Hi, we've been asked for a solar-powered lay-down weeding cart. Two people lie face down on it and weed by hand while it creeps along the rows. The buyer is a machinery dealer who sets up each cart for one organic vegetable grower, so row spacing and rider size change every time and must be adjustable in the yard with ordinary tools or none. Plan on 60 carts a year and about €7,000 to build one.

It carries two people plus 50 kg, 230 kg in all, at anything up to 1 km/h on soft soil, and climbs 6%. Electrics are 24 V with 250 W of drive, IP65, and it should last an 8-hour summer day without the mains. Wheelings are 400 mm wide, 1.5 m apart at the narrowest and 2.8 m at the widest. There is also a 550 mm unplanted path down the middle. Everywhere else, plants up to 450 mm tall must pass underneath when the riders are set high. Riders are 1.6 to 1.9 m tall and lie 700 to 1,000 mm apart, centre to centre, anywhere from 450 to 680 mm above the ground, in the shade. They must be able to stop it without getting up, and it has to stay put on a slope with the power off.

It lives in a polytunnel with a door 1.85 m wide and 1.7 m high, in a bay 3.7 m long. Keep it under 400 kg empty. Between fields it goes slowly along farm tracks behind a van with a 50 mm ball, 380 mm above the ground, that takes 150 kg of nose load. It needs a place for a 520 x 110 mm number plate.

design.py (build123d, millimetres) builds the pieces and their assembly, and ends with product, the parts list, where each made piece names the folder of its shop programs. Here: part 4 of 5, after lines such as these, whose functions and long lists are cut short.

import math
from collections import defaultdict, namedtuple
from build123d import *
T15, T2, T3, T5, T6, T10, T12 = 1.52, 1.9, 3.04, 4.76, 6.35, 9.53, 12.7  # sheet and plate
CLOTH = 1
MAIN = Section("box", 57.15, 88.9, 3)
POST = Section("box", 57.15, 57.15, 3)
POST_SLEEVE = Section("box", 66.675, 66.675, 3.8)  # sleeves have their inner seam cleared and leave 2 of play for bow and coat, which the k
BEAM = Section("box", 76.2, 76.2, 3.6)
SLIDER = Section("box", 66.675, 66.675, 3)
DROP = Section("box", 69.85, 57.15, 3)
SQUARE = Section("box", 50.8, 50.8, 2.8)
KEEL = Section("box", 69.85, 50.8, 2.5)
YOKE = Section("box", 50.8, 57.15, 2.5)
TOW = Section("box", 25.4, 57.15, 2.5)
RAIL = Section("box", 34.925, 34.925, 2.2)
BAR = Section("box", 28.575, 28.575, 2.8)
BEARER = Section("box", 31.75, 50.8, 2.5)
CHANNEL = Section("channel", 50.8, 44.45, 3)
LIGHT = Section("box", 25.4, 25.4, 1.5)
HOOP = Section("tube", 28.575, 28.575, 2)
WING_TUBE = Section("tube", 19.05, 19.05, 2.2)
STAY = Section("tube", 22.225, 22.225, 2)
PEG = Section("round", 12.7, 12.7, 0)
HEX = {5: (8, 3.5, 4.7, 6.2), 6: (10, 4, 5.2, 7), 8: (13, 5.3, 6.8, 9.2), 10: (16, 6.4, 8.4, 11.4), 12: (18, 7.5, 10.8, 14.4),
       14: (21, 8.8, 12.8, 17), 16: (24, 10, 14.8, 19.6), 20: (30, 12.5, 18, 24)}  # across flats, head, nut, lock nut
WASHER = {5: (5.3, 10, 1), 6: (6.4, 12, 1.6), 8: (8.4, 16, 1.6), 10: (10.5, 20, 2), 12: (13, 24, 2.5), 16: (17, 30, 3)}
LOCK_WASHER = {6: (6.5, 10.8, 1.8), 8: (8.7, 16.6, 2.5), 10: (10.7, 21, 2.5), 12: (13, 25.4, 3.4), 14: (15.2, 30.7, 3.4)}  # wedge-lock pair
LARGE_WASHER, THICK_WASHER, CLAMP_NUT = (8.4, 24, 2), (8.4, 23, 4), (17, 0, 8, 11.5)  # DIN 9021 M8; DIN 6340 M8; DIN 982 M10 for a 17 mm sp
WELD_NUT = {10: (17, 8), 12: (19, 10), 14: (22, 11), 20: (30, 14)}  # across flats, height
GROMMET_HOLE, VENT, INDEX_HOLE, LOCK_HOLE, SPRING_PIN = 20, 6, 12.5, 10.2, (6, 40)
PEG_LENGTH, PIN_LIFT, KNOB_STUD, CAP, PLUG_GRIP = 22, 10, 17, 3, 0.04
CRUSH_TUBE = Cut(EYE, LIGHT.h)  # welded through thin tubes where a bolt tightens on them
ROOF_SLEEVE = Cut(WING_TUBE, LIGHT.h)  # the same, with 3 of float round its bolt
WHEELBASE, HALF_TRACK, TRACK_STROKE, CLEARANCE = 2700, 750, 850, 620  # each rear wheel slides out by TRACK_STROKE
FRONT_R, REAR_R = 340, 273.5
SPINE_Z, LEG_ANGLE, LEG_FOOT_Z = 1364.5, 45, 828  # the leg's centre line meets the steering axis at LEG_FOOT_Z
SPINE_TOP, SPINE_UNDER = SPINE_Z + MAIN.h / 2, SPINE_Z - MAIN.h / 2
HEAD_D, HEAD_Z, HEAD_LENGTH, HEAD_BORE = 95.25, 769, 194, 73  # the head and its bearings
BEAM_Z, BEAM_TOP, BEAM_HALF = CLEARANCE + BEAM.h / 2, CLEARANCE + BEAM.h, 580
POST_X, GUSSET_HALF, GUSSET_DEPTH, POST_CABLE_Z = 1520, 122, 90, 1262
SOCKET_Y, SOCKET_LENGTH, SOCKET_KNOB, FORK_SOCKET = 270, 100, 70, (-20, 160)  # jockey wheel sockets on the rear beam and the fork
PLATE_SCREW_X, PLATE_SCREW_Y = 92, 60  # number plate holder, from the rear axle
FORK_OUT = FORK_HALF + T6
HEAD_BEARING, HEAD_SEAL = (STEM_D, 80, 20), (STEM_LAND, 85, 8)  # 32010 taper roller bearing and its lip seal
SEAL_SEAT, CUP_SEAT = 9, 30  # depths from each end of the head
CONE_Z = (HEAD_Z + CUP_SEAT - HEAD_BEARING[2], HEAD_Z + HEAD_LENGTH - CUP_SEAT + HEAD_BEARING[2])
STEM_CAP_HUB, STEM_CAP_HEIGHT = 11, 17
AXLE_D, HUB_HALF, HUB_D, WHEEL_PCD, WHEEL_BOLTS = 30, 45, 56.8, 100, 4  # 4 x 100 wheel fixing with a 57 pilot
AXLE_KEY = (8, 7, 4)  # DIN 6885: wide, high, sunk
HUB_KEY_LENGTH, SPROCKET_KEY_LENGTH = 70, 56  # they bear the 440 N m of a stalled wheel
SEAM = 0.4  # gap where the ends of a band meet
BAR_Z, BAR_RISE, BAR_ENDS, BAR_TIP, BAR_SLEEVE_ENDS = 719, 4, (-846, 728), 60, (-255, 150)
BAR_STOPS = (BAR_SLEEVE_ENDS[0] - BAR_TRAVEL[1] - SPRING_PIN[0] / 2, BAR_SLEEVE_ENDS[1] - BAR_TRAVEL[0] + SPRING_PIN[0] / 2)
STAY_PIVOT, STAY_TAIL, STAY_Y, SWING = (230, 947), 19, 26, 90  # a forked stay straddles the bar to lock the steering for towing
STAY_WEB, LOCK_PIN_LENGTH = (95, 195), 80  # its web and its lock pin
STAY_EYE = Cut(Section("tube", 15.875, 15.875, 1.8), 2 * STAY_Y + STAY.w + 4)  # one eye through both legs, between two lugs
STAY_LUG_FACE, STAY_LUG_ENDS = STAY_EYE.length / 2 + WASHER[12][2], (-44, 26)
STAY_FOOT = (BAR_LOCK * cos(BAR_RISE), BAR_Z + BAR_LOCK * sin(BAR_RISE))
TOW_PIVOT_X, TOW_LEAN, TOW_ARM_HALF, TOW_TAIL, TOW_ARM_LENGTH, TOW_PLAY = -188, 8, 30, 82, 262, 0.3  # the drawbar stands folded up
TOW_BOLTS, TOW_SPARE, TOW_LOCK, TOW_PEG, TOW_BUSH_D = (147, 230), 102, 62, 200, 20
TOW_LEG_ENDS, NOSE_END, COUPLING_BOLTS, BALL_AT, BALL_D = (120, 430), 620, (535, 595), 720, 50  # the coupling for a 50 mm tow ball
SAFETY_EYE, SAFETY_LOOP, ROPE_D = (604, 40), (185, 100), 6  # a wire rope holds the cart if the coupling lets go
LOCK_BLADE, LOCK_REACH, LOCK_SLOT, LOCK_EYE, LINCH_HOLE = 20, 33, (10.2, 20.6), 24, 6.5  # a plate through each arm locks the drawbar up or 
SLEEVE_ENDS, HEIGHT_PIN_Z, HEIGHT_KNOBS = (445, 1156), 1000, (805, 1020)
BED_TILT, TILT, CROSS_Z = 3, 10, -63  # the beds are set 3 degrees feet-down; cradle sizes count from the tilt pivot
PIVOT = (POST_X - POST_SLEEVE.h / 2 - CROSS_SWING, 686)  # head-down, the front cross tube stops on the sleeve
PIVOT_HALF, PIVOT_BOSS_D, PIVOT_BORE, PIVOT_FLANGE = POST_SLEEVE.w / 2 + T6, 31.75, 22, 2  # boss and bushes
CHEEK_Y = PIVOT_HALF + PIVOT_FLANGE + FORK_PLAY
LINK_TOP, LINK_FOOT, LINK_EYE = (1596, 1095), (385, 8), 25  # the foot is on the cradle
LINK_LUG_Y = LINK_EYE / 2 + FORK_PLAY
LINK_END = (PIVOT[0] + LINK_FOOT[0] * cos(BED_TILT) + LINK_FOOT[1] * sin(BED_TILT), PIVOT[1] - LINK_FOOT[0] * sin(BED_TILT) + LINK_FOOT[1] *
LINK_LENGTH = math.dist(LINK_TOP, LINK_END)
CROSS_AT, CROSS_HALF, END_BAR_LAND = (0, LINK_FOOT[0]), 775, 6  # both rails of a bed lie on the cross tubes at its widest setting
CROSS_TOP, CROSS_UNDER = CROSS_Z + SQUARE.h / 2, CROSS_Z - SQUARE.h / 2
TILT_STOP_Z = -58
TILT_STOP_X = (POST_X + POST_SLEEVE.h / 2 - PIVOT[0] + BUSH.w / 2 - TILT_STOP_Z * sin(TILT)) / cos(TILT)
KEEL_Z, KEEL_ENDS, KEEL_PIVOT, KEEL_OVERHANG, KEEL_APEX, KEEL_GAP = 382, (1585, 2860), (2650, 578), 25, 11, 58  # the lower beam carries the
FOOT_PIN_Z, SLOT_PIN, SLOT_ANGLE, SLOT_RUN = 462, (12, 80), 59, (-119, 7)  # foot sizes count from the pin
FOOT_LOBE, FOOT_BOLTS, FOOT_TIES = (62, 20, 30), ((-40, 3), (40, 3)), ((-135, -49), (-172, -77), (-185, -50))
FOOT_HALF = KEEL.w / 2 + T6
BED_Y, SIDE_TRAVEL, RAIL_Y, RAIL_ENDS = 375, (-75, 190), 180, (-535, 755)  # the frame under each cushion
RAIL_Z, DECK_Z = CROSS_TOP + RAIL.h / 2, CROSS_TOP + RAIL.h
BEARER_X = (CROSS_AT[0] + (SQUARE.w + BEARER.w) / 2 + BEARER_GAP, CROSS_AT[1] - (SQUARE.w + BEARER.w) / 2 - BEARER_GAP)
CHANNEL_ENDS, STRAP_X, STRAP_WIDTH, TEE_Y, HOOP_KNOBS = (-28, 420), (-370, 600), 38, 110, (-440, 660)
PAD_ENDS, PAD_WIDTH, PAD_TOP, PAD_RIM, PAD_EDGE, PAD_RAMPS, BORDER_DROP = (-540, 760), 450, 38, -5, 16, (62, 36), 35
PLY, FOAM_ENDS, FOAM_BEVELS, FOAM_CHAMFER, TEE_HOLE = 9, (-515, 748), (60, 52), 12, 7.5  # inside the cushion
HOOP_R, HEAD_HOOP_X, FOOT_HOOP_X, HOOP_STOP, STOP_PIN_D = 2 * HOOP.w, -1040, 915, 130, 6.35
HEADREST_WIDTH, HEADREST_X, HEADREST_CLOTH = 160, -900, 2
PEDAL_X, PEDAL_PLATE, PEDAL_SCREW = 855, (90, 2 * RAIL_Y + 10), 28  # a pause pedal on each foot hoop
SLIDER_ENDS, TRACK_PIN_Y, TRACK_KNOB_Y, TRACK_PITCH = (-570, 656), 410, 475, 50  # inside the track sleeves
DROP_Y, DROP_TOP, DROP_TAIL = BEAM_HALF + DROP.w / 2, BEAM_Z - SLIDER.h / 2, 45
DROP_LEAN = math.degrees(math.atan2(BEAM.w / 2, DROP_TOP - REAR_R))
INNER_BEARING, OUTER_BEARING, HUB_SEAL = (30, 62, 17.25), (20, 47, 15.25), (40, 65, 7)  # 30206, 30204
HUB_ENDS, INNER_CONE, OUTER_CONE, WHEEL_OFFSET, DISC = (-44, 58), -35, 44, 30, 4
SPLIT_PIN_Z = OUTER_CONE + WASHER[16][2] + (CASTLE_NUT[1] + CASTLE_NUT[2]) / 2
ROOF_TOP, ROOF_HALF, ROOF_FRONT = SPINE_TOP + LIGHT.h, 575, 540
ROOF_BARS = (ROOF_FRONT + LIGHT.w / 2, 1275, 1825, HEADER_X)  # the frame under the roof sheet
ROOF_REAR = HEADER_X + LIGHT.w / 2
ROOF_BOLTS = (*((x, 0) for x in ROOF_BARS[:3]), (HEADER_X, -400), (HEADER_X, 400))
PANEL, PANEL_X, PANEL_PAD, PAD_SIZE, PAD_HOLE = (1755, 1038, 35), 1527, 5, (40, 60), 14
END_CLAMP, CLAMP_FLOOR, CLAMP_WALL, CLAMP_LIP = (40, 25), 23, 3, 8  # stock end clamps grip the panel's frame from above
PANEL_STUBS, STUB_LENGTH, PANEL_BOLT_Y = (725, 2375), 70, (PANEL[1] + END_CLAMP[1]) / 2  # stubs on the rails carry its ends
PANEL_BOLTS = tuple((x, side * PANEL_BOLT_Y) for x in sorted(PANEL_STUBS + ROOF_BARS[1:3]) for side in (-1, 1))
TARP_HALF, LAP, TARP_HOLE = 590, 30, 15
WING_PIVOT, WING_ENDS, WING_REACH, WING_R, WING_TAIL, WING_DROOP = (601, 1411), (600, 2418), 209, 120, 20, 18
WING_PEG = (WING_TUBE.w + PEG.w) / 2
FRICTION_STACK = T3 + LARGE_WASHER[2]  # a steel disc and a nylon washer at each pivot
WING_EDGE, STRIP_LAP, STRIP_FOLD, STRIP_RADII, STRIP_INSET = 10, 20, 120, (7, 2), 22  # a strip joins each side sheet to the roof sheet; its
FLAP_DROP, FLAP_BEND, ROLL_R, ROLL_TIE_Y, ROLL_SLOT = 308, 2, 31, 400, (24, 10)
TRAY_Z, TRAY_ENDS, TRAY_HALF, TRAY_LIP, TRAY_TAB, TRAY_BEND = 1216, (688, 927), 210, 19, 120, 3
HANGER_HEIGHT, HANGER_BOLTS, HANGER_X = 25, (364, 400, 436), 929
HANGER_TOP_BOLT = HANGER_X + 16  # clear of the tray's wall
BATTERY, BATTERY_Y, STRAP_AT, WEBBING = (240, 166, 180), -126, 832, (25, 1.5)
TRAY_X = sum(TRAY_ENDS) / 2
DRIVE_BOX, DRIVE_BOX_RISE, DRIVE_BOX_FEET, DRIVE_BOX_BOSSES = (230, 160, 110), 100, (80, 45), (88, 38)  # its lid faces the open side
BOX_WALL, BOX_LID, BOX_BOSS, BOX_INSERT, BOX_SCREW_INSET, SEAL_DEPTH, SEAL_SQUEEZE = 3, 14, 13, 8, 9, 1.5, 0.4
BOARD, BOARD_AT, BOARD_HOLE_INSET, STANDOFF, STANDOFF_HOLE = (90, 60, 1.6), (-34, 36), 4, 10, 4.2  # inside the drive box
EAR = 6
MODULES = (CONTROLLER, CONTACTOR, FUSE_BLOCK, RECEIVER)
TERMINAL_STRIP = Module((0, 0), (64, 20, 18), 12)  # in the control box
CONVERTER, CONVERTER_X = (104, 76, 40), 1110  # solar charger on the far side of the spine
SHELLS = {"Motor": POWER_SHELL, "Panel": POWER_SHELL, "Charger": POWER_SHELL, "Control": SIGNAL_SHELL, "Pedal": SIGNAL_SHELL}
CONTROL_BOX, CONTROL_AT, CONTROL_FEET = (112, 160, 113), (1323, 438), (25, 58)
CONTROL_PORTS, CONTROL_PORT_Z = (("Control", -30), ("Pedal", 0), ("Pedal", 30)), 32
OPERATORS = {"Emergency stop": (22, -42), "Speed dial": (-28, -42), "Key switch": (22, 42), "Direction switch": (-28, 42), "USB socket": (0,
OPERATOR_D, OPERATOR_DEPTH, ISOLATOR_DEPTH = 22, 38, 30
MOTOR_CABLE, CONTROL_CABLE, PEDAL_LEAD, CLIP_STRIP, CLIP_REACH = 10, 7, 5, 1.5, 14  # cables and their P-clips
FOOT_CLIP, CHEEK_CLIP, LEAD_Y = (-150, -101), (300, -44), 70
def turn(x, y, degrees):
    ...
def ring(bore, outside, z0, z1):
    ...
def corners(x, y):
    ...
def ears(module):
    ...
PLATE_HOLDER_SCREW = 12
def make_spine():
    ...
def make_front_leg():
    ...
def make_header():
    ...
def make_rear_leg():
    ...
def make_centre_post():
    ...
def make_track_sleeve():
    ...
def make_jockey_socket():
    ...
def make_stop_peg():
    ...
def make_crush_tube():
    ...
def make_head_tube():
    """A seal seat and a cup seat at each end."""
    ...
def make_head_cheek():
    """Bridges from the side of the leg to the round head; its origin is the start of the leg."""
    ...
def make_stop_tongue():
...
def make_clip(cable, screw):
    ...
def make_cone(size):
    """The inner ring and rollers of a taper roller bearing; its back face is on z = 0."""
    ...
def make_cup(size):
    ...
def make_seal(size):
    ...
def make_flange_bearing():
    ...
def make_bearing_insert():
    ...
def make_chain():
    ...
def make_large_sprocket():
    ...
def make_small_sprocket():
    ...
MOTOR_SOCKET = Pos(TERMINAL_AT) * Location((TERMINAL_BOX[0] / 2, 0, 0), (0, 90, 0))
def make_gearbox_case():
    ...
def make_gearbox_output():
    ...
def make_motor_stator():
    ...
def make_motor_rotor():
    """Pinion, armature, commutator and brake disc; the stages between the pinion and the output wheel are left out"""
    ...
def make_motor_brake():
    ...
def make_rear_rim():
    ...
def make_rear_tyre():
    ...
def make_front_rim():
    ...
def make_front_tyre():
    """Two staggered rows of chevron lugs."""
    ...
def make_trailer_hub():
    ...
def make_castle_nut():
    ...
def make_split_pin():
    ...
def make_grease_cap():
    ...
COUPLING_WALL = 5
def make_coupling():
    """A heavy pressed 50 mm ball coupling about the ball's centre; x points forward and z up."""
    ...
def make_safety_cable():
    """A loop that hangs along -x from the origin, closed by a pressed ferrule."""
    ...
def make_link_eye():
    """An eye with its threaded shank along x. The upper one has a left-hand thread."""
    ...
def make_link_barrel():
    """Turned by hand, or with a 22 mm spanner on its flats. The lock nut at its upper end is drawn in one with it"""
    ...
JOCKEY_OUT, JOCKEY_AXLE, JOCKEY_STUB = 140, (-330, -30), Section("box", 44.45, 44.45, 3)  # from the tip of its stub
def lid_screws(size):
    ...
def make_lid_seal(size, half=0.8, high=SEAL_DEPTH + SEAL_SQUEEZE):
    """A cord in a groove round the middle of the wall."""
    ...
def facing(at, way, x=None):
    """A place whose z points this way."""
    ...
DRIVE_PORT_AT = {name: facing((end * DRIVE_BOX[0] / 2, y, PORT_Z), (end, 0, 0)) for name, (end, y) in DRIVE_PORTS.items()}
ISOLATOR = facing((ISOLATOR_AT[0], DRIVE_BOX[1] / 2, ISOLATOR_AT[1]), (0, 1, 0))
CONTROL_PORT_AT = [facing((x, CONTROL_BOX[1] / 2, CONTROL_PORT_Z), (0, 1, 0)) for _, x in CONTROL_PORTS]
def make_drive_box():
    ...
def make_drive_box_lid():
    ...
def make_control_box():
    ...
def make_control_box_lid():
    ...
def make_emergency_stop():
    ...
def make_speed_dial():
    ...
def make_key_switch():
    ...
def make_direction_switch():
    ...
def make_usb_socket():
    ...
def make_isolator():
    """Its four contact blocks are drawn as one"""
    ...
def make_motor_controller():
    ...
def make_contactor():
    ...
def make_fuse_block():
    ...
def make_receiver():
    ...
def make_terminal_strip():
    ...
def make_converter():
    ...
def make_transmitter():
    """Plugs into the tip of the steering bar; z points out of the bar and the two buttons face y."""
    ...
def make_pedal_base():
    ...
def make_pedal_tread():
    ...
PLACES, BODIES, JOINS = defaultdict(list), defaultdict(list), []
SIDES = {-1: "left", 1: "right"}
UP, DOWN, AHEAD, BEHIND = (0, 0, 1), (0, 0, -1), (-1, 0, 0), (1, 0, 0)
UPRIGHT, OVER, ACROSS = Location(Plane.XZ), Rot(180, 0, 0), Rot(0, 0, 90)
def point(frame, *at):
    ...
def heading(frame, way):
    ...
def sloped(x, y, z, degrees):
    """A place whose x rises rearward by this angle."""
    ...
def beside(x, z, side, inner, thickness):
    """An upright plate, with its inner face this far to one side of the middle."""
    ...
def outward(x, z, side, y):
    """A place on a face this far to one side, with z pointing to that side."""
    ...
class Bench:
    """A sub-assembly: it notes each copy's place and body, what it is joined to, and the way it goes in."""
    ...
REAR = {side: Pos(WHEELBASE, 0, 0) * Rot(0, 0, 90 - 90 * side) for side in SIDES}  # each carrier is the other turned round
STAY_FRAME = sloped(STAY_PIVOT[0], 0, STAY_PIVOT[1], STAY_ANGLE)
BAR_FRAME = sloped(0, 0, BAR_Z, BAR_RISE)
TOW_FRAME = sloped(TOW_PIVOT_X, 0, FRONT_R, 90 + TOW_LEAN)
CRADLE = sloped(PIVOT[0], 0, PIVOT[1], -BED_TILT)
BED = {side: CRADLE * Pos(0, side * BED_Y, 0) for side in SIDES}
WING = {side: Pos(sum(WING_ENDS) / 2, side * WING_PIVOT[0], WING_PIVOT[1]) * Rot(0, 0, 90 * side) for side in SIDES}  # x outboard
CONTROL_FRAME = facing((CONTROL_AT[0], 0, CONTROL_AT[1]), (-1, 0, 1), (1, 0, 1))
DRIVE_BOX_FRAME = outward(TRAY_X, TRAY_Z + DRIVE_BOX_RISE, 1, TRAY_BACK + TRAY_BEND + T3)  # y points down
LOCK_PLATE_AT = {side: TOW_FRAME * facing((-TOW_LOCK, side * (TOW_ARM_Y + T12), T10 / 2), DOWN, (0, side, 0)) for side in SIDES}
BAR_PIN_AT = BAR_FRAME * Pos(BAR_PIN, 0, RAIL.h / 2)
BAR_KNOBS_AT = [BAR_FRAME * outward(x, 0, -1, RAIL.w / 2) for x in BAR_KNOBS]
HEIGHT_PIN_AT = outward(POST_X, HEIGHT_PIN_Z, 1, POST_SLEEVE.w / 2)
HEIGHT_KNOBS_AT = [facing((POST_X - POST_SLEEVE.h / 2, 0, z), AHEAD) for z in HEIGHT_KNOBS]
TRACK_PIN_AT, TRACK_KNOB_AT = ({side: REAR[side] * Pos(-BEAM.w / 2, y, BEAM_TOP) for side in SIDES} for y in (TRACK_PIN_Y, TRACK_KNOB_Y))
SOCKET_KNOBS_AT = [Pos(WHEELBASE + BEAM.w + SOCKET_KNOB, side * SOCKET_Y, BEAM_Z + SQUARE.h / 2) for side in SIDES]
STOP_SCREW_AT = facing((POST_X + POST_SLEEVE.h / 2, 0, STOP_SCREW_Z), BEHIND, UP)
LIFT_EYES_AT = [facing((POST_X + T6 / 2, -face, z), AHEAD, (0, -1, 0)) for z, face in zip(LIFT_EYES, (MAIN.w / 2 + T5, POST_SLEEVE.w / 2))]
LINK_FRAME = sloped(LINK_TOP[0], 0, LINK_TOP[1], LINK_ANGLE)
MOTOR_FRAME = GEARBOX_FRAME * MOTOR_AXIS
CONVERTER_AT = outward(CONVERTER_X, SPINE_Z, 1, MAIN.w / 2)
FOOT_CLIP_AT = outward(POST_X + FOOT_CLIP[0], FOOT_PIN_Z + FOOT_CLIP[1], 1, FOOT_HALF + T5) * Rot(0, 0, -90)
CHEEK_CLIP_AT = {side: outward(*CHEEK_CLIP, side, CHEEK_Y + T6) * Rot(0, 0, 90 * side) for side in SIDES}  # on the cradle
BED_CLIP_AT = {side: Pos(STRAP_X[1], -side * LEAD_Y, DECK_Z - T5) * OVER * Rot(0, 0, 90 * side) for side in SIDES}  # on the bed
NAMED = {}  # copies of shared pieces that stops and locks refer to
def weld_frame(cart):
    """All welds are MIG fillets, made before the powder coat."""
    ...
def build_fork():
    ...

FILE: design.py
def fit_steering(cart):
    top, head = Pos(0, 0, HEAD_Z + HEAD_LENGTH) * OVER, ["Head tube-1"]
    for end, way in ((Pos(0, 0, HEAD_Z), DOWN), (top, UP)):
        cart.taper_bearing("Head", end * Pos(0, 0, CUP_SEAT - HEAD_BEARING[2]), "fork", "frame", head, way)
        cart.put("Head seal", end * Pos(0, 0, SEAL_SEAT - HEAD_SEAL[2]), way, press=head)
    cart.take(build_fork(), DOWN, 400)
    cart.put("Stem cap", Pos(0, 0, CONE_Z[1]), body="fork")
    cart.put("Lock nut M20", Pos(0, 0, CONE_Z[1] + STEM_CAP_HEIGHT), body="fork")

    bar = cart.put("Steering bar", BAR_FRAME * Pos(BAR_ENDS[0], 0, 0), heading(BAR_FRAME, AHEAD), 1100, "steering bar")
    cart.put("Transmitter", BAR_FRAME * facing((BAR_ENDS[0], 0, 0), AHEAD, (0, -1, 0)), body="steering bar", press=bar)
    cart.put("Bar cap", BAR_FRAME * facing((BAR_ENDS[1], 0, 0), BEHIND, (0, 1, 0)), body="steering bar", press=bar)
    NAMED["bar stops"] = cart.put("Spring pin", [BAR_FRAME * outward(x, 0, -1, 0) for x in BAR_STOPS], body="steering bar", press=bar)
    NAMED["bar pin"] = cart.index_pin(BAR_PIN_AT, "bar pin", "fork")
    NAMED["bar knobs"] = [cart.knobs([at], RAIL, BAR, "fork")[0] for at in BAR_KNOBS_AT]
    stay = Bench("lock stay", "lock stay", STAY_FRAME)
    web = stay.put("Stay web", Pos(sum(STAY_WEB) / 2, 0, -T3 / 2))
    rods = [stay.put("Lock stay", Pos(-STAY_TAIL, side * STAY_Y, 0), (0, side, 0), weld=web)[0] for side in SIDES]
    stay.sleeve("Stay eye", STAY_EYE, [UPRIGHT], rods)
    for side, rod in zip(SIDES, rods):
        for x, way in ((0, AHEAD), (LOCK_STAY.length, BEHIND)):
            stay.put("Stay cap", facing((x - STAY_TAIL, side * STAY_Y, 0), way), press=[rod])
    cart.take(stay, [tuple(round(130 * v) for v in heading(STAY_FRAME, UP)), (0, -200, 0)], None)
    cart.put("Nylon washer", [STAY_FRAME * outward(0, 0, side, STAY_EYE.length / 2) for side in SIDES], (1, 0, -1), 50)
    cart.bolt_through(12, 120, [STAY_FRAME * outward(0, 0, -1, STAY_LUG_FACE + T5)], 2 * (STAY_LUG_FACE + T5))
    cart.put("Ball lock pin", outward(*STAY_FOOT, -1, STAY_Y + STAY.w / 2), travel=LOCK_PIN_LENGTH + 20, body="lock pin")

    tow = Bench("drawbar", "drawbar", TOW_FRAME)
    yoke = tow.put("Drawbar yoke", Pos(TOW_LEG_ENDS[1] + YOKE.w / 2, -TOW_HALF, 0) * ACROSS)
    nose = tow.put("Drawbar nose", Pos(NOSE_START, 0, 0), BEHIND, weld=yoke)
    tow.sleeve("Nose spacer", NOSE_SPACER, [outward(x, 0, 1, 0) for x in COUPLING_BOLTS], nose)
    eye = tow.put("Safety eye", Pos(SAFETY_EYE[0], T6 / 2, SAFETY_EYE[1]) * UPRIGHT, UP, weld=nose)
    for side in SIDES:
        leg = tow.put("Drawbar leg", Pos(TOW_LEG_ENDS[0], side * (TOW_HALF - TOW.w / 2), 0), AHEAD, weld=yoke)
        tow.sleeve("Leg spacer", LEG_SPACER, [outward(x, 0, side, TOW_HALF - TOW.w / 2) for x in TOW_BOLTS], leg)
    for side in SIDES:
        tow.put("Yoke cap", outward(TOW_LEG_ENDS[1] + YOKE.w / 2, 0, side, TOW_HALF), press=yoke)
        tow.put("Drawbar arm", beside(0, 0, side, TOW_ARM_Y, T12), (0, -side, 0))
        tow.locked_bolt(10, 40, [outward(x, 0, side, TOW_HALF) for x in TOW_BOLTS])
    tow.put("Coupling", Pos(BALL_AT, 0, 0) * OVER, travel=80)
    tow.bolt_through(12, 80, [outward(x, 0, -1, SQUARE.w / 2 + COUPLING_WALL) for x in COUPLING_BOLTS], SQUARE.w + 2 * COUPLING_WALL)
    tow.put("Safety cable", Pos(SAFETY_EYE[0] - ROPE_D / 2 + 0.1, 0, SAFETY_EYE[1]), "threaded", linked=eye)
    cart.take(tow, heading(TOW_FRAME, BEHIND), 800)
    for side, name in SIDES.items():
        at = outward(TOW_PIVOT_X, FRONT_R, side, FORK_OUT)
        cart.put("Drawbar bush", at, body="fork")
        cart.locked_bolt(12, 40, [at * Pos(0, 0, TOW_BUSH_LENGTH + TOW_BUSH_FLANGE[1])], "fork")
        cart.put("Lock plate", LOCK_PLATE_AT[side], (0, side, 0), body=f"{name} lock plate")
        cart.put("Linch pin", LOCK_PLATE_AT[side] * Pos(-LOCK_EYE, 0, 0) * OVER * ACROSS, body=f"{name} linch pin")


def fit_rear_wheels(cart):
    for side, name in SIDES.items():
        carrier, wheel = Bench(f"{name} carrier", f"{name} carrier", REAR[side]), f"{name} wheel"
        slider = carrier.put("Track slider", Pos(-BEAM.w / 2, SLIDER_ENDS[0], BEAM_Z) * ACROSS)
        drop = sloped(-BEAM.w / 2, DROP_Y, DROP_TOP, DROP_LEAN - 90)
        leg = carrier.put("Drop leg", drop, DOWN, weld=slider)
        axis, out = outward(0, REAR_R, 1, HALF_TRACK), (0, 1, 0)
        carrier.put("Spindle", axis, travel=120, weld=leg)
        carrier.put("Slider cap", outward(-BEAM.w / 2, BEAM_Z, 1, SLIDER_ENDS[1]), press=slider)
        carrier.put("Drop leg cap", drop * facing((DROP_LEG.length, 0, 0), BEHIND, out), press=leg)
        hub = Bench(f"{name} hub", wheel, REAR[side] * axis)
        casting = hub.put("Trailer hub", Location())
        hub.taper_bearing("Inner hub", Pos(0, 0, INNER_CONE), carrier.body, wheel, casting, DOWN)
        hub.put("Hub seal", Pos(0, 0, INNER_CONE - 1 - HUB_SEAL[2]), DOWN, press=casting)
        carrier.take(hub, out, 140)
        carrier.taper_bearing("Outer hub", axis * Pos(0, 0, OUTER_CONE) * OVER, carrier.body, wheel, casting, out)
        carrier.put("Washer M16", axis * Pos(0, 0, OUTER_CONE))
        carrier.put("Castle nut", axis * Pos(0, 0, OUTER_CONE + WASHER[16][2]))
        carrier.put("Split pin", axis * facing((0, 0, SPLIT_PIN_Z), BEHIND), travel=45)
        carrier.put("Grease cap", axis * Pos(0, 0, HUB_ENDS[1]), body=wheel, press=casting)
        carrier.unit([("Rear rim", axis, wheel), ("Rear tyre", axis, wheel)], out, 180)
        carrier.put("Wheel nut", [axis * Pos(*turn(WHEEL_PCD / 2, 0, 45 + k * 360 / WHEEL_BOLTS), WHEEL_OFFSET + DISC) for k in range(WHEEL_BOLTS)], body=wheel)
        cart.take(carrier, (0, side, 0), 1250)
        NAMED[f"{name} track pin"] = cart.index_pin(TRACK_PIN_AT[side], f"{name} track pin")
        NAMED[f"{name} track knob"], = cart.knobs([TRACK_KNOB_AT[side]], BEAM, SLIDER)


def build_control_box(foot):
    box = Bench("control box", foot.body, CONTROL_FRAME)
    box.put("Control box", Location())
    box.put("Terminal strip", Pos(*TERMINAL_STRIP.at, BOX_BOSS), travel=110)
    box.screw(4, 8, [Pos(*at, BOX_BOSS + 2) for at in ears(TERMINAL_STRIP)])
    for (name, _), at in zip(CONTROL_PORTS, CONTROL_PORT_AT):
        box.put(f"{name} socket", at, travel=20)
    top = Bench("control box lid", foot.body, CONTROL_FRAME * Pos(0, 0, CONTROL_BOX[2]))
    top.unit([("Control box lid", Pos(0, 0, -BOX_LID)), ("Control box seal", Pos(0, 0, -BOX_LID - SEAL_SQUEEZE))], UP)
    for name, at in OPERATORS.items():
        top.put(name, Pos(*at))
    top.put("Ring nut", [Pos(*at, -BOX_WALL) * OVER for at in OPERATORS.values()])
    box.take(top, UP, 80)
    box.screw(4, 20, [Pos(*at, CONTROL_BOX[2]) for at in lid_screws(CONTROL_BOX)])
    foot.take(box, heading(CONTROL_FRAME, UP), 60)
    foot.screw(5, 12, [CONTROL_FRAME * Pos(*at, -T5) * OVER for at in corners(*CONTROL_FEET)])


def fit_carriage(cart):
    across = lambda x, z, length: Pos(x, -length / 2, z) * ACROSS
    carriage = Bench("carriage", "carriage")
    sleeve = carriage.put("Carriage sleeve", sloped(POST_X, 0, SLEEVE_ENDS[1], -90))
    carriage.put("Weld nut M10", STOP_SCREW_AT, weld=sleeve)
    carriage.put("Lift eye", LIFT_EYES_AT[1], (0, -1, 0), weld=sleeve)
    lugs = []
    for side in SIDES:
        carriage.put("Upper link lug", beside(*LINK_TOP, side, LINK_LUG_Y, T6), BEHIND, weld=sleeve)
        lugs += carriage.put("Pivot lug", beside(*PIVOT, side, POST_SLEEVE.w / 2, T6), (0, side, 0), weld=sleeve)
    boss = carriage.put("Pivot boss", outward(*PIVOT, 1, 0), travel=100, weld=lugs)
    carriage.put("Weld nut M20", HEIGHT_PIN_AT, weld=sleeve)
    carriage.put("Weld nut M10", HEIGHT_KNOBS_AT, weld=sleeve)
    for side in SIDES:
        carriage.put("Pivot bush", outward(*PIVOT, side, PIVOT_HALF), press=boss)
    cart.take(carriage, DOWN, 750)
    NAMED["height pin"] = cart.index_pin(HEIGHT_PIN_AT, "height pin", "carriage")
    NAMED["height knobs"] = cart.knobs(HEIGHT_KNOBS_AT, POST_SLEEVE, POST, "carriage")
    cart.put("Lock washer M10", STOP_SCREW_AT * Pos(0, 0, WELD_NUT[10][1]), body="carriage")
    cart.put("Stop screw", STOP_SCREW_AT * Pos(0, 0, WELD_NUT[10][1] + LOCK_WASHER[10][2]), body="carriage")

    cradle = Bench("cradle", "cradle", CRADLE)
    tubes = cradle.put("Cross tube", [across(x, CROSS_Z, CROSS_TUBE.length) for x in CROSS_AT])
    for side, name in SIDES.items():
        cradle.put("Lower link lug", beside(*LINK_FOOT, side, LINK_LUG_Y, T6), UP, weld=tubes[1:])
        cradle.put("Cradle cheek", beside(0, 0, side, CHEEK_Y, T6), (0, side, 0), CROSS_HALF, weld=tubes)
        stops = [BED_Y + slide + way * (CHANNEL.w + PEG.w) / 2 for slide, way in zip(SIDE_TRAVEL, SIDES)]
        NAMED[f"{name} bed pegs"] = cradle.put("Stop peg", [sloped(CROSS_AT[1], side * y, CROSS_UNDER, -90) for y in stops], DOWN, weld=tubes[1:])
    for side in SIDES:
        cradle.put("Cradle end bar", beside(0, 0, side, CROSS_HALF, T5), (0, side, 0), weld=tubes)
        cradle.clip("Pedal lead clip", 4, 6, CHEEK_CLIP_AT[side])
    cart.take(cradle, (-0.02, 0, -1), 320)
    cart.put("Bolt M16x120", outward(*PIVOT, -1, CHEEK_Y + T6), travel=130, body="cradle")
    cart.put("Lock nut M16", outward(*PIVOT, 1, CHEEK_Y + T6), travel=35, body="cradle")
    cart.put("Tilt stop", CRADLE * across(TILT_STOP_X, TILT_STOP_Z, TILT_STOP.length), UP, 120, "cradle")
    cart.bolt_through(10, 120, [CRADLE * outward(TILT_STOP_X, TILT_STOP_Z, -1, CHEEK_Y + T6)], 2 * (CHEEK_Y + T6), "cradle")
    cart.unit([("Link eye", LINK_FRAME, "link eye"), ("Link barrel", LINK_FRAME, "link barrel"),
               ("Link rod", LINK_FRAME * Pos(LINK_LENGTH, 0, 0) * Rot(0, 180, 0), "link rod")], heading(LINK_FRAME, UP), 90)
    for at, body in ((LINK_TOP, "carriage"), (LINK_END, "cradle")):
        cart.bolt_through(12, 60, [outward(*at, -1, LINK_LUG_Y + T6)], 2 * (LINK_LUG_Y + T6), body)

    keel = Bench("lower beam", "lower beam")
    beam = keel.put("Lower beam", Pos(KEEL_ENDS[0], 0, KEEL_Z))
    apex = sloped(KEEL_PIVOT[0], 0, KEEL_PIVOT[1], 45)
    front = keel.put("Front diagonal", apex * Pos(-DIAGONAL_REACH, 0, 0), UP, weld=beam)
    keel.put("Rear diagonal", apex * sloped(-KEEL_APEX, 0, -SQUARE.h / 2, -90), BEHIND, 120, weld=beam + front)
    keel.put("Hinge bush", across(*KEEL_PIVOT, HINGE_BUSH.length), (0, 1, 0), 80, weld=front)
    for side in SIDES:
        keel.put("Slot cheek", beside(POST_X, FOOT_PIN_Z, side, KEEL.w / 2, T6), (0, side, 0), weld=beam)
    keel.put("Square cap", apex * facing((KEEL_OVERHANG, 0, 0), BEHIND, UP), press=front)
    for x, way in zip(KEEL_ENDS, (AHEAD, BEHIND)):
        keel.put("Beam cap", facing((x, 0, KEEL_Z), way, (0, 1, 0)), travel=20, press=beam)
    cart.take(keel, DOWN, 300)
    cart.bolt_through(12, 90, [outward(*KEEL_PIVOT, -1, KEEL_GAP / 2 + T6)], KEEL_GAP + 2 * T6)
    cart.put("Slot pin", outward(POST_X, FOOT_PIN_Z, -1, 0), travel=SLOT_PIN[1] + 10, body="carriage", press=sleeve)

    foot = Bench("foot", "lower beam")
    plate = foot.put("Control box plate", CONTROL_FRAME * Pos(0, 0, -T5))
    foot.put("Foot plate", [beside(POST_X, FOOT_PIN_Z, side, FOOT_HALF, T5) for side in SIDES], (1, 0, -1), weld=plate)
    build_control_box(foot)
    on_foot = lambda holes, side: [outward(POST_X + x, FOOT_PIN_Z + z, side, FOOT_HALF + T5) for x, z in holes]
    for x, z in FOOT_TIES[::-1]:
        foot.put("Foot bush", across(POST_X + x, FOOT_PIN_Z + z, FOOT_BUSH.length), BEHIND, 280)
    foot.bolt_through(10, 110, on_foot(FOOT_TIES, -1), 2 * (FOOT_HALF + T5))
    foot.clip("Control cable clip", 4, 6, FOOT_CLIP_AT)
    cart.take(foot, AHEAD, 260)
    for side in SIDES:
        cart.locked_bolt(8, 14, on_foot(FOOT_BOLTS, side), foot.body)


def fit_beds(cart):
    for side, name in SIDES.items():
        bed, inner = Bench(f"{name} bed", f"{name} bed", BED[side]), -side * RAIL_Y
        inboard = Rot(0, 0, 90 + 90 * side)
        bearers = bed.put("Bed bearer", [Pos(x, -BED_INNER / 2, DECK_Z - BEARER.h / 2) * ACROSS for x in BEARER_X])
        rails = [bed.put("Bed rail", Pos(RAIL_ENDS[0], way * RAIL_Y, RAIL_Z), (0, way, 0), weld=bearers)[0] for way in (-side, side)]
        bed.put("Bed strap", [Pos(x, 0, DECK_Z - T5) * inboard for x in STRAP_X], weld=rails)
        knobs = [Pos(x, inner, CROSS_TOP) * OVER for x in HOOP_KNOBS]
        bed.put("Weld nut M10", knobs, weld=rails[:1])
        for x, bearer in zip(BEARER_X, bearers):
            sleeve = bed.put("Clamp sleeve", sloped(x, 0, DECK_Z, -90), UP, 100, weld=[bearer])
            bed.put("Clamp stud", Pos(x, 0, DECK_Z), travel=130, weld=sleeve)
        for way, rail in zip((-side, side), rails):
            NAMED[f"{name} hoop stop"], = bed.sleeve("Stop pin", STOP_PIN, [outward(HOOP_STOP, RAIL_Z, way, RAIL_Y)], [rail])

        pad, tees = Bench(f"{name} pad", bed.body, bed.frame), [(x, way * TEE_Y) for x in STRAP_X for way in SIDES]
        board = pad.put("Pad board", Pos(0, 0, DECK_Z))
        pad.put("Tee nut", [Pos(*at, DECK_Z + PLY) for at in tees], press=board)  # its four prongs are left off
        foam = pad.put("Pad foam", Pos(0, 0, DECK_Z + PLY), glue=board)
        band = Pos(SEAM / 2, PAD_WIDTH / 2 - CLOTH, -BORDER_DROP / 2) * Rot(90, 0, 0)
        borders = [pad.put("Pad border", Pos(PAD_X, 0, 0) * Rot(0, 0, angle) * band, DOWN, glue=board)[0] for angle in (0, 180)]  # stapled to the board
        pad.put("Pad cover", Location(), glue=foam, sew=borders)
        bed.take(pad, UP, 80)
        bed.bolt(6, 16, [Pos(*at, DECK_Z - T5) * OVER for at in tees])
        bed.clip("Pedal lead clip", 4, 6, BED_CLIP_AT[side])

        head = Bench(f"{name} headrest", f"{name} headrest", bed.frame)
        hoop = head.put("Head hoop", Pos(HEAD_HOOP_X, 0, RAIL_Z))
        sleeve = head.put("Headrest sleeve", Pos(HEADREST_X, 0, RAIL_Z - HOOP.w / 2 - HEADREST_CLOTH) * ACROSS, "opened", press=hoop)  # a sewn band, stretched and pulled over the hoop
        head.put("Headrest foam", Pos(HEADREST_X, -HEADREST_FOAM.length / 2, RAIL_Z) * ACROSS, BEHIND, 1100, glue=sleeve)
        bed.take(head, AHEAD, 600)
        foot = Bench(f"{name} foot rest", f"{name} foot rest", bed.frame)
        hoop, deck = foot.put("Foot hoop", Pos(FOOT_HOOP_X, 0, RAIL_Z) * Rot(0, 0, 180)), Pos(PEDAL_X, 0, RAIL_Z + HOOP.w / 2)
        plate = foot.put("Pedal plate", deck * inboard, weld=hoop)
        foot.put("Grommet", deck * inboard * Pos(0, LEAD_Y, T3), snap=plate)
        foot.unit([(part, deck * Pos(0, 0, T3)) for part in ("Pedal base", "Pedal tread")], UP)
        foot.screw(5, 10, [deck * Pos(0, way * PEDAL_SCREW, 0) * OVER for way in SIDES])
        bed.take(foot, BEHIND, 650)
        NAMED[f"{name} hoop knobs"] = bed.knobs(knobs, RAIL, HOOP)

        cart.take(bed, heading(CRADLE, UP), 160)
        cart.put("Clamp channel", bed.frame * Pos(CHANNEL_ENDS[0], 0, CROSS_UNDER) * OVER, body=bed.body)
        under = [bed.frame * Pos(x, 0, CROSS_UNDER - CHANNEL.wall) * OVER for x in BEARER_X]
        cart.put("Washer M10", under, body=bed.body)
        cart.put("Clamp nut", [at * Pos(0, 0, WASHER[10][2]) for at in under], body=bed.body)  # 10 N m clamps both cross tubes

def fit_electrics(cart):
    tray = Bench("tray", "frame")
    floor = tray.put("Battery tray", Pos(TRAY_X, 0, TRAY_Z - T3))
    tray.put("Tray hanger", [beside(HANGER_X, TRAY_Z, side, MAIN.w / 2, T5) for side in SIDES], UP, weld=floor)

    chassis = Bench("chassis", "frame", DRIVE_BOX_FRAME * Pos(0, 0, BOX_BOSS))
    plate = chassis.put("Chassis plate", Location())
    chassis.put("Standoff", [Pos(*at) for at in CHASSIS_STANDOFFS], DOWN, press=plate)
    chassis.put("Clinch nut", [Pos(*at) * OVER for at in CHASSIS_NUTS], press=plate)
    chassis.put("Logic board", Pos(*BOARD_AT, STANDOFF))
    chassis.screw(3, 6, [Pos(*at, STANDOFF + BOARD[2]) for at in CHASSIS_STANDOFFS])
    for name, module in zip(("Motor controller", "Contactor", "Fuse block", "Receiver"), MODULES):
        chassis.put(name, Pos(*module.at, T3))
    chassis.screw(4, 8, [Pos(*at, T3 + 2) for at in CHASSIS_NUTS])
    box = Bench("drive box", "frame", DRIVE_BOX_FRAME)
    box.put("Drive box", Location())
    box.take(chassis, UP, 120)
    box.screw(4, 10, [Pos(*at, BOX_BOSS + T3) for at in corners(*DRIVE_BOX_BOSSES)])
    for name, at in DRIVE_PORT_AT.items():
        box.put(f"{name} socket" if name in SHELLS else "Gland", at, travel=20)
    box.put("Isolator", ISOLATOR)
    box.put("Ring nut", ISOLATOR * Pos(0, 0, -BOX_WALL) * OVER, travel=35)
    rim_z = DRIVE_BOX[2] - BOX_LID
    box.unit([("Drive box lid", Pos(0, 0, rim_z)), ("Drive box seal", Pos(0, 0, rim_z - SEAL_SQUEEZE))], UP)
    box.screw(4, 20, [Pos(*at, DRIVE_BOX[2]) for at in lid_screws(DRIVE_BOX)])
    tray.take(box, (0, 1, 0), 60)
    tray.screw(5, 10, [DRIVE_BOX_FRAME * Pos(*at, -T3) * OVER for at in corners(*DRIVE_BOX_FEET)])
    cart.take(tray, (1, 0, -1), 300)
    for side in SIDES:
        holes = ((HANGER_TOP_BOLT, SPINE_Z), *[(x, TRAY_Z + HANGER_HEIGHT / 2) for x in HANGER_BOLTS])
        cart.bolt(8, 20, [outward(*at, side, MAIN.w / 2 + T5) for at in holes])
    cart.put("Converter", CONVERTER_AT)
    cart.screw(5, 10, [CONVERTER_AT * Pos(way * (CONVERTER[0] / 2 + EAR), 0, 2) for way in SIDES])

    # Each cable is drawn through the frame before its plugs are wired on; the coil of the control cable goes up the post from its foot.
    cart.put("Motor plug", MOTOR_FRAME * MOTOR_SOCKET, travel=15, body="fork")
    for name, at in DRIVE_PORT_AT.items():
        if name in SHELLS:
            cart.put(f"{name} plug", DRIVE_BOX_FRAME * at, travel=15)
    for (name, _), at in zip(CONTROL_PORTS, CONTROL_PORT_AT):
        cart.put(f"{name} plug", CONTROL_FRAME * at, travel=15, body="lower beam")


BATTERY_PLUG = facing((TRAY_X - BATTERY[0] / 2, BATTERY_Y + 40, TRAY_Z + 132), AHEAD)


def fit_roof(cart):
    roof, middle = Bench("roof frame", "frame"), SPINE_TOP + LIGHT.h / 2
    names = ("Front roof bar", "Panel bar", "Panel bar", "Rear roof bar")
    bars = [roof.put(name, Pos(x, -ROOF_INNER, middle) * ACROSS)[0] for name, x in zip(names, ROOF_BARS)]
    for at, bar in zip(ROOF_BARS, bars):
        roof.sleeve("Roof sleeve", ROOF_SLEEVE, [Pos(x, y, middle) for x, y in ROOF_BOLTS if x == at], [bar])
    rails, under_panel = [], {(x, side): bar for x, bar in zip(ROOF_BARS, bars) for side in SIDES}
    tab_face = (WING_SPAN + CRUSH_TUBE.length) / 2 + FRICTION_STACK
    for side, name in SIDES.items():
        rail = roof.put("Roof rail", Pos(ROOF_FRONT + CAP, side * (ROOF_HALF - LIGHT.w / 2), middle), (0, side, 0), weld=bars)
        rails.append(rail)
        for x in PANEL_STUBS:
            under_panel[x, side], = roof.put("Panel stub", Pos(x, side * ROOF_INNER, middle) * Rot(0, 0, -90 * side), UP, weld=rail)
        for end in SIDES:
            tab = roof.put("Hoop tab", WING[side] * beside(0, 0, end, tab_face, T5), (0, side, 0), weld=rail)
            peg = WING[side] * Pos(-WING_PEG, end * tab_face, -WING_PEG) * Rot(0, 0, -90 * end)
            NAMED[f"{name} hoop peg"], = roof.put("Stop peg", peg, heading(peg, BEHIND), weld=tab)
    for side, rail in zip(SIDES, rails):
        for x, way in ((ROOF_FRONT + CAP, AHEAD), (ROOF_REAR - CAP, BEHIND)):
            roof.put("Rail cap", facing((x, side * (ROOF_HALF - LIGHT.w / 2), middle), way, UP), press=rail)
        for x in PANEL_STUBS:
            roof.put("Rail cap", facing((x, side * (ROOF_INNER - STUB_LENGTH), middle), (0, -side, 0), UP), press=[under_panel[x, side]])
    panel_bolts = [(Pos(x, y, ROOF_TOP) * Rot(0, 0, 0 if y > 0 else 180), under_panel[x, 1 if y > 0 else -1]) for x, y in PANEL_BOLTS]
    for at, tube in panel_bolts:
        roof.put("Rivet nut M8", at, crimp=[tube])
    cart.take(roof, UP, 100)

    for side, name in SIDES.items():
        wing, body = WING[side] * Rot(0, WING_DROOP, 0), f"{name} side hoop"
        bow, pivots = Bench(body, body, wing), [facing((0, end * WING_SPAN / 2, 0), (0, -end, 0), UP) for end in SIDES]
        hoop = bow.put("Side hoop", Pos(WING_REACH, 0, 0) * Rot(0, 0, 180))
        eyes = bow.sleeve("Crush tube", CRUSH_TUBE, pivots, hoop)
        discs = [bow.put("Friction disc", at * Pos(0, 0, -CRUSH_TUBE.length / 2) * OVER, weld=[eye])[0] for at, eye in zip(pivots, eyes)]
        bow.put("Rivet nut M5", [Pos(*at, WING_TUBE.w / 2) for at in WING_SCREWS], crimp=hoop)
        bow.put("Hoop cap", [facing((-WING_TAIL, end * WING_SPAN / 2, 0), AHEAD) for end in SIDES], press=hoop)
        cart.take(bow, UP, 100)
        for at, disc in zip(pivots, discs):
            NAMED[f"{name} hoop friction"] = [cart.friction_hinge(wing * at), disc]
        cart.put("Side sheet", wing * Pos(0, 0, WING_TUBE.w / 2), "wound", body=body)  # its hem is wrapped round the hoop and hot-air welded shut
        corners_at = [wing * Pos(*at, WING_TUBE.w / 2 + CLOTH) for at in WING_SCREWS]
        cart.put("Washer M5", corners_at, travel=20, body=body)
        cart.screw(5, 10, [at * Pos(0, 0, WASHER[5][2]) for at in corners_at], body)
        if side < 0:
            cart.put("Bungee", Pos(point(wing, WING_REACH, TIES[1], 0)), "tied", body=body, tie=hoop)

    sheet = cart.put("Roof sheet", Pos(0, 0, ROOF_TOP))
    # Strips and flaps are hot-air welded along their laps
    for n, side in enumerate(SIDES, 1):
        at = Pos(sum(WING_ENDS) / 2, side * (TARP_HALF - STRIP_LAP), ROOF_TOP + CLOTH) * Rot(0, 0, 90 * side)
        cart.put("Hinge strip", at, UP, sew=[*sheet, f"Side sheet-{n}"])
    front = Pos(ROOF_FRONT + LAP, 0, ROOF_TOP + CLOTH) * Rot(0, 0, 180)
    roll = cart.put("Front flap", front, sew=sheet)
    cart.put("Roll tie", [front * ROLL_START * Pos(0, side * ROLL_TIE_Y, ROLL_R + CLOTH) for side in SIDES], "tied", tie=roll)
    cart.put("Rear flap", Pos(ROOF_REAR - LAP, 0, ROOF_TOP + CLOTH), sew=sheet)
    layers = lambda x: 1 if x in ROOF_BARS[1:3] else 2
    cart.bolt(8, 40, [Pos(x, y, ROOF_TOP + layers(x) * CLOTH) for x, y in ROOF_BOLTS], "Roof washer", THICK_WASHER[2])
    cart.put("Panel pad", [at * Pos(0, 0, CLOTH) for at, _ in panel_bolts])
    cart.unit([(part, Pos(PANEL_X, 0, ROOF_TOP + CLOTH + PANEL_PAD)) for part in ("Panel frame", "Panel glass")], UP, 100)
    cart.put("Panel clamp", [at * Pos(0, 0, CLOTH + PANEL_PAD) for at, _ in panel_bolts])
    cart.put("Panel screw", [at * Pos(0, 0, CLOTH + PANEL_PAD + CLAMP_FLOOR) for at, _ in panel_bolts])


def fit_road_gear(cart):
    cart.put("Number plate holder", Pos(WHEELBASE + PLATE_SCREW_X - PLATE_HOLDER_SCREW, 0, BEAM_TOP + T5))
    cart.bolt_through(6, 16, [Pos(WHEELBASE + PLATE_SCREW_X, side * PLATE_SCREW_Y, BEAM_TOP + T5 + T2) for side in SIDES], T5 + T2)
    root = Pos(WHEELBASE + BEAM.w, -SOCKET_Y, BEAM_Z)
    axle = root * facing((JOCKEY_OUT, *JOCKEY_AXLE), BEHIND)
    cart.unit([("Jockey leg", root), ("Jockey rim", axle), ("Jockey tyre", axle)], BEHIND, 200)
    cart.knobs(SOCKET_KNOBS_AT[:1], SQUARE, JOCKEY_STUB)
    cart.put("Square cap", facing((WHEELBASE + BEAM.w + SOCKET_LENGTH, SOCKET_Y, BEAM_Z), BEHIND, UP), press=["Jockey socket-2"])


def fit_battery(cart):
    """It comes out under the roof: up over the tray's lip, sideways, down and away."""
    way_out = [(0, 0, TRAY_BEND + TRAY_LIP + 3), (0, -215, 0), (0, 0, -250), (0, -600, 0)]
    battery, _ = cart.unit([("Battery", Pos(TRAY_X, BATTERY_Y, TRAY_Z)), ("Battery plug", BATTERY_PLUG)], way_out)
    cart.put("Battery strap", Pos(STRAP_AT, 0, TRAY_Z), "wound", tie=[battery, "Battery tray-1"])  # threaded and buckled


def copies(piece, shape):
    return [shape.moved(place) for place in PLACES[piece]]


if __name__ == "__main__":
    cart = Bench("cart", "frame")
    for stage in (weld_frame, fit_steering, fit_rear_wheels, fit_carriage, fit_beds, fit_electrics, fit_roof, fit_road_gear, fit_battery):
        stage(cart)

    assembly = Compound(children=[
        *copies("Track sleeve", make_track_sleeve()),  # Track sleeve
        *copies("Centre saddle", make_centre_saddle()),  # Centre saddle
        *copies("Beam ear", make_beam_ear()),  # Beam ear
        *copies("Jockey socket", make_jockey_socket()),  # Jockey socket
        *copies("Leg saddle", make_leg_saddle()),  # Leg saddle
        *copies("Rear leg", make_rear_leg()),  # Rear leg
        *copies("Header", make_header()),  # Header
        *copies("Spine", make_spine()),  # Spine
        *copies("Centre post", make_centre_post()),  # Centre post
        *copies("Front leg", make_front_leg()),  # Front leg
        *copies("Head tube", make_head_tube()),  # Head tube
        *copies("Post gusset", make_post_gusset()),  # Post gusset
        *copies("Head cheek", make_head_cheek()),  # Head cheek
        *copies("Lift eye", make_lift_eye()),  # Lift eye
        *copies("Stop tongue", make_stop_tongue()),  # Stop tongue
        *copies("Stay base", make_stay_base()),  # Stay base
        *copies("Stay lug", make_stay_lug()),  # Stay lug
        *copies("Stop peg", make_stop_peg()),  # Stop peg
        *copies("Crush tube", make_crush_tube()),  # Crush tube
        *copies("Header cap", make_cap(MAIN)),  # Header cap
        *copies("Sleeve cap", make_cap(BEAM, 8)),  # Sleeve cap
        *copies("Grommet", make_grommet()),  # Grommet
        *copies("Cord grip", make_grommet(CONTROL_CABLE)),  # Cord grip
        *copies("Cable clip", make_clip(MOTOR_CABLE, 5)),  # Cable clip
        *copies("Head cone", make_cone(HEAD_BEARING)),  # Head cone
        *copies("Head cup", make_cup(HEAD_BEARING)),  # Head cup
        *copies("Head seal", make_seal(HEAD_SEAL)),  # Head seal
        *copies("Crown", make_crown()),  # Crown
        *copies("Stem", make_stem()),  # Stem
        *copies("Steering stop", make_steering_stop()),  # Steering stop
        *copies("Sleeve hanger", make_sleeve_hanger()),  # Sleeve hanger
        *copies("Bar sleeve", make_bar_sleeve()),  # Bar sleeve
        *copies("Drive plate", make_drive_plate()),  # Drive plate
        *copies("Lock side plate", make_lock_side_plate()),  # Lock side plate
        *copies("Square cap", make_cap(SQUARE)),  # Square cap
        *copies("Front hub", make_front_hub()),  # Front hub
        *copies("Hub flange", make_hub_flange()),  # Hub flange
        *copies("Front rim", make_front_rim()),  # Front rim
        *copies("Front tyre", make_front_tyre()),  # Front tyre
        *copies("Front axle", make_front_axle()),  # Front axle
        *copies("Hub key", make_key(AXLE_KEY, HUB_KEY_LENGTH)),  # Hub key
        *copies("Axle spacer", make_axle_spacer()),  # Axle spacer
        *copies("Dropout cover", make_dropout_cover()),  # Dropout cover
        *copies("Flange bearing", make_flange_bearing()),  # Flange bearing
        *copies("Bearing insert", make_bearing_insert()),  # Bearing insert
        *copies("Sprocket key", make_key(AXLE_KEY, SPROCKET_KEY_LENGTH)),  # Sprocket key
        *copies("Large sprocket", make_large_sprocket()),  # Large sprocket
        *copies("Axle end washer", make_washer(10.5, 38, 4)),  # Axle end washer
        *copies("Jam nut", make_nut(10, HEX[10][0], HEX[10][2])),  # Jam nut
        *copies("Gearbox case", make_gearbox_case()),  # Gearbox case
        *copies("Gearbox output", make_gearbox_output()),  # Gearbox output
        *copies("Motor stator", make_motor_stator()),  # Motor stator
        *copies("Motor rotor", make_motor_rotor()),  # Motor rotor
        *copies("Motor brake", make_motor_brake()),  # Motor brake
        *copies("Gearbox bracket", make_gearbox_bracket()),  # Gearbox bracket
        *copies("Small sprocket", make_small_sprocket()),  # Small sprocket
        *copies("Chain", make_chain()),  # Chain
        *copies("Guard cover", make_guard_cover()),  # Guard cover
        *copies("Guard post", make_guard_post()),  # Guard post
        *copies("Guard band", make_guard_band()),  # Guard band
        *copies("Stem cap", make_stem_cap()),  # Stem cap
        *copies("Steering bar", make_steering_bar()),  # Steering bar
        *copies("Transmitter", make_transmitter()),  # Transmitter
        *copies("Bar cap", make_cap(BAR)),  # Bar cap
        *copies("Spring pin", make_spring_pin(*SPRING_PIN)),  # Spring pin
        *copies("Index body", make_index_body()),  # Index body
        *copies("Index pin", make_index_pin()),  # Index pin
        *copies("Star knob", make_star_knob()),  # Star knob
        *copies("Stay web", make_stay_web()),  # Stay web
        *copies("Lock stay", make_lock_stay()),  # Lock stay
        *copies("Stay eye", make_stay_eye()),  # Stay eye
        *copies("Stay cap", make_cap(STAY)),  # Stay cap
        *copies("Nylon washer", make_washer(*WASHER[12])),  # Nylon washer
        *copies("Ball lock pin", make_ball_lock_pin()),  # Ball lock pin
        *copies("Drawbar yoke", make_drawbar_yoke()),  # Drawbar yoke
        *copies("Drawbar nose", make_drawbar_nose()),  # Drawbar nose
        *copies("Nose spacer", make_nose_spacer()),  # Nose spacer
        *copies("Drawbar leg", make_drawbar_leg()),  # Drawbar leg
        *copies("Leg spacer", make_leg_spacer()),  # Leg spacer
        *copies("Safety eye", make_safety_eye()),  # Safety eye
        *copies("Safety cable", make_safety_cable()),  # Safety cable
        *copies("Yoke cap", make_cap(YOKE)),  # Yoke cap
        *copies("Beam cap", make_cap(KEEL)),  # Beam cap
        *copies("Drawbar arm", make_drawbar_arm()),  # Drawbar arm
        *copies("Coupling", make_coupling()),  # Coupling
        *copies("Drawbar bush", make_drawbar_bush()),  # Drawbar bush
        *copies("Lock plate", make_lock_plate()),  # Lock plate
        *copies("Linch pin", make_linch_pin()),  # Linch pin
        *copies("Track slider", make_track_slider()),  # Track slider
        *copies("Drop leg", make_drop_leg()),  # Drop leg
        *copies("Spindle", make_spindle()),  # Spindle
        *copies("Slider cap", make_cap(SLIDER)),  # Slider cap
        *copies("Drop leg cap", make_cap(DROP)),  # Drop leg cap
        *copies("Trailer hub", make_trailer_hub()),  # Trailer hub
        *copies("Inner hub cone", make_cone(INNER_BEARING)),  # Inner hub cone
        *copies("Inner hub cup", make_cup(INNER_BEARING)),  # Inner hub cup
        *copies("Hub seal", make_seal(HUB_SEAL)),  # Hub seal
        *copies("Outer hub cone", make_cone(OUTER_BEARING)),  # Outer hub cone
        *copies("Outer hub cup", make_cup(OUTER_BEARING)),  # Outer hub cup
        *copies("Castle nut", make_castle_nut()),  # Castle nut
        *copies("Split pin", make_split_pin()),  # Split pin
        *copies("Grease cap", make_grease_cap()),  # Grease cap
        *copies("Rear rim", make_rear_rim()),  # Rear rim
        *copies("Rear tyre", make_rear_tyre()),  # Rear tyre
        *copies("Wheel nut", make_wheel_nut()),  # Wheel nut
        *copies("Carriage sleeve", make_carriage_sleeve()),  # Carriage sleeve
        *copies("Stop screw", make_cap_screw(10, 20)),  # Stop screw
        *copies("Slot pin", make_spring_pin(*SLOT_PIN)),  # Slot pin
        *copies("Foot bush", make_foot_bush()),  # Foot bush
        *copies("Upper link lug", make_upper_link_lug()),  # Upper link lug
        *copies("Pivot lug", make_pivot_lug()),  # Pivot lug
        *copies("Pivot boss", make_pivot_boss()),  # Pivot boss
        *copies("Pivot bush", make_pivot_bush()),  # Pivot bush
        *copies("Cross tube", make_cross_tube()),  # Cross tube
        *copies("Lower link lug", make_lower_link_lug()),  # Lower link lug
        *copies("Cradle cheek", make_cradle_cheek()),  # Cradle cheek
        *copies("Cradle end bar", make_cradle_end_bar()),  # Cradle end bar
        *copies("Pedal lead clip", make_clip(PEDAL_LEAD, 4)),  # Pedal lead clip
        *copies("Tilt stop", make_tilt_stop()),  # Tilt stop
        *copies("Link eye", make_link_eye()),  # Link eye
        *copies("Link barrel", make_link_barrel()),  # Link barrel
        *copies("Link rod", make_link_eye()),  # Link rod
        *copies("Lower beam", make_lower_beam()),  # Lower beam
        *copies("Front diagonal", make_front_diagonal()),  # Front diagonal
        *copies("Rear diagonal", make_rear_diagonal()),  # Rear diagonal
        *copies("Hinge bush", make_hinge_bush()),  # Hinge bush
        *copies("Slot cheek", make_slot_cheek()),  # Slot cheek
        *copies("Control box plate", make_control_box_plate()),  # Control box plate
        *copies("Foot plate", make_foot_plate()),  # Foot plate
        *copies("Control box", make_control_box()),  # Control box
        *copies("Terminal strip", make_terminal_strip()),  # Terminal strip
        *copies("Gland", make_gland()),  # Gland
        *copies("Motor socket", make_socket(SHELLS["Motor"])),  # Motor socket
        *copies("Motor plug", make_plug(SHELLS["Motor"])),  # Motor plug
        *copies("Panel socket", make_socket(SHELLS["Panel"])),  # Panel socket
        *copies("Panel plug", make_plug(SHELLS["Panel"])),  # Panel plug
        *copies("Charger socket", make_socket(SHELLS["Charger"])),  # Charger socket
        *copies("Charger plug", make_plug(SHELLS["Charger"])),  # Charger plug
        *copies("Control socket", make_socket(SHELLS["Control"])),  # Control socket
        *copies("Control plug", make_plug(SHELLS["Control"])),  # Control plug
        *copies("Pedal socket", make_socket(SHELLS["Pedal"])),  # Pedal socket
        *copies("Pedal plug", make_plug(SHELLS["Pedal"])),  # Pedal plug
        *copies("Control box lid", make_control_box_lid()),  # Control box lid
        *copies("Control box seal", make_lid_seal(CONTROL_BOX)),  # Control box seal
        *copies("Emergency stop", make_emergency_stop()),  # Emergency stop
        *copies("Speed dial", make_speed_dial()),  # Speed dial
        *copies("Key switch", make_key_switch()),  # Key switch
        *copies("Direction switch", make_direction_switch()),  # Direction switch
        *copies("USB socket", make_usb_socket()),  # USB socket
        *copies("Ring nut", make_nut(OPERATOR_D, 27, 5)),  # Ring nut
        *copies("Control cable clip", make_clip(CONTROL_CABLE, 4)),  # Control cable clip
        *copies("Bed bearer", make_bed_bearer()),  # Bed bearer
        *copies("Bed rail", make_bed_rail()),  # Bed rail
        *copies("Bed strap", make_bed_strap()),  # Bed strap
        *copies("Clamp sleeve", make_clamp_sleeve()),  # Clamp sleeve
        *copies("Clamp stud", make_bolt(10, 110)),  # Clamp stud
        *copies("Stop pin", make_stop_pin()),  # Stop pin
        *copies("Pad board", make_pad_board()),  # Pad board
        *copies("Tee nut", make_tee_nut()),  # Tee nut
        *copies("Pad foam", make_pad_foam()),  # Pad foam
        *copies("Pad border", make_pad_border()),  # Pad border
        *copies("Pad cover", make_pad_cover()),  # Pad cover
        *copies("Head hoop", make_head_hoop()),  # Head hoop
        *copies("Headrest sleeve", make_headrest_sleeve()),  # Headrest sleeve
        *copies("Headrest foam", make_headrest_foam()),  # Headrest foam
        *copies("Foot hoop", make_foot_hoop()),  # Foot hoop
        *copies("Pedal plate", make_pedal_plate()),  # Pedal plate
        *copies("Pedal base", make_pedal_base()),  # Pedal base
        *copies("Pedal tread", make_pedal_tread()),  # Pedal tread
        *copies("Clamp channel", make_clamp_channel()),  # Clamp channel
        *copies("Clamp nut", make_lock_nut(10, CLAMP_NUT)),  # Clamp nut
        *copies("Battery tray", make_battery_tray()),  # Battery tray
        *copies("Tray hanger", make_tray_hanger()),  # Tray hanger
        *copies("Chassis plate", make_chassis_plate()),  # Chassis plate
        *copies("Standoff", ring(3, STANDOFF_HOLE, 0, STANDOFF)),  # Standoff
        *copies("Clinch nut", make_clinch_nut()),  # Clinch nut
        *copies("Logic board", make_logic_board()),  # Logic board
        *copies("Motor controller", make_motor_controller()),  # Motor controller
        *copies("Contactor", make_contactor()),  # Contactor
        *copies("Fuse block", make_fuse_block()),  # Fuse block
        *copies("Receiver", make_receiver()),  # Receiver
        *copies("Drive box", make_drive_box()),  # Drive box
        *copies("Isolator", make_isolator()),  # Isolator
        *copies("Drive box lid", make_drive_box_lid()),  # Drive box lid
        *copies("Drive box seal", make_lid_seal(DRIVE_BOX)),  # Drive box seal
        *copies("Converter", make_converter()),  # Converter
        *copies("Front roof bar", make_front_roof_bar()),  # Front roof bar
        *copies("Panel bar", make_panel_bar()),  # Panel bar
        *copies("Rear roof bar", make_rear_roof_bar()),  # Rear roof bar
        *copies("Roof sleeve", make_roof_sleeve()),  # Roof sleeve
        *copies("Panel stub", make_panel_stub()),  # Panel stub
        *copies("Roof rail", make_roof_rail()),  # Roof rail
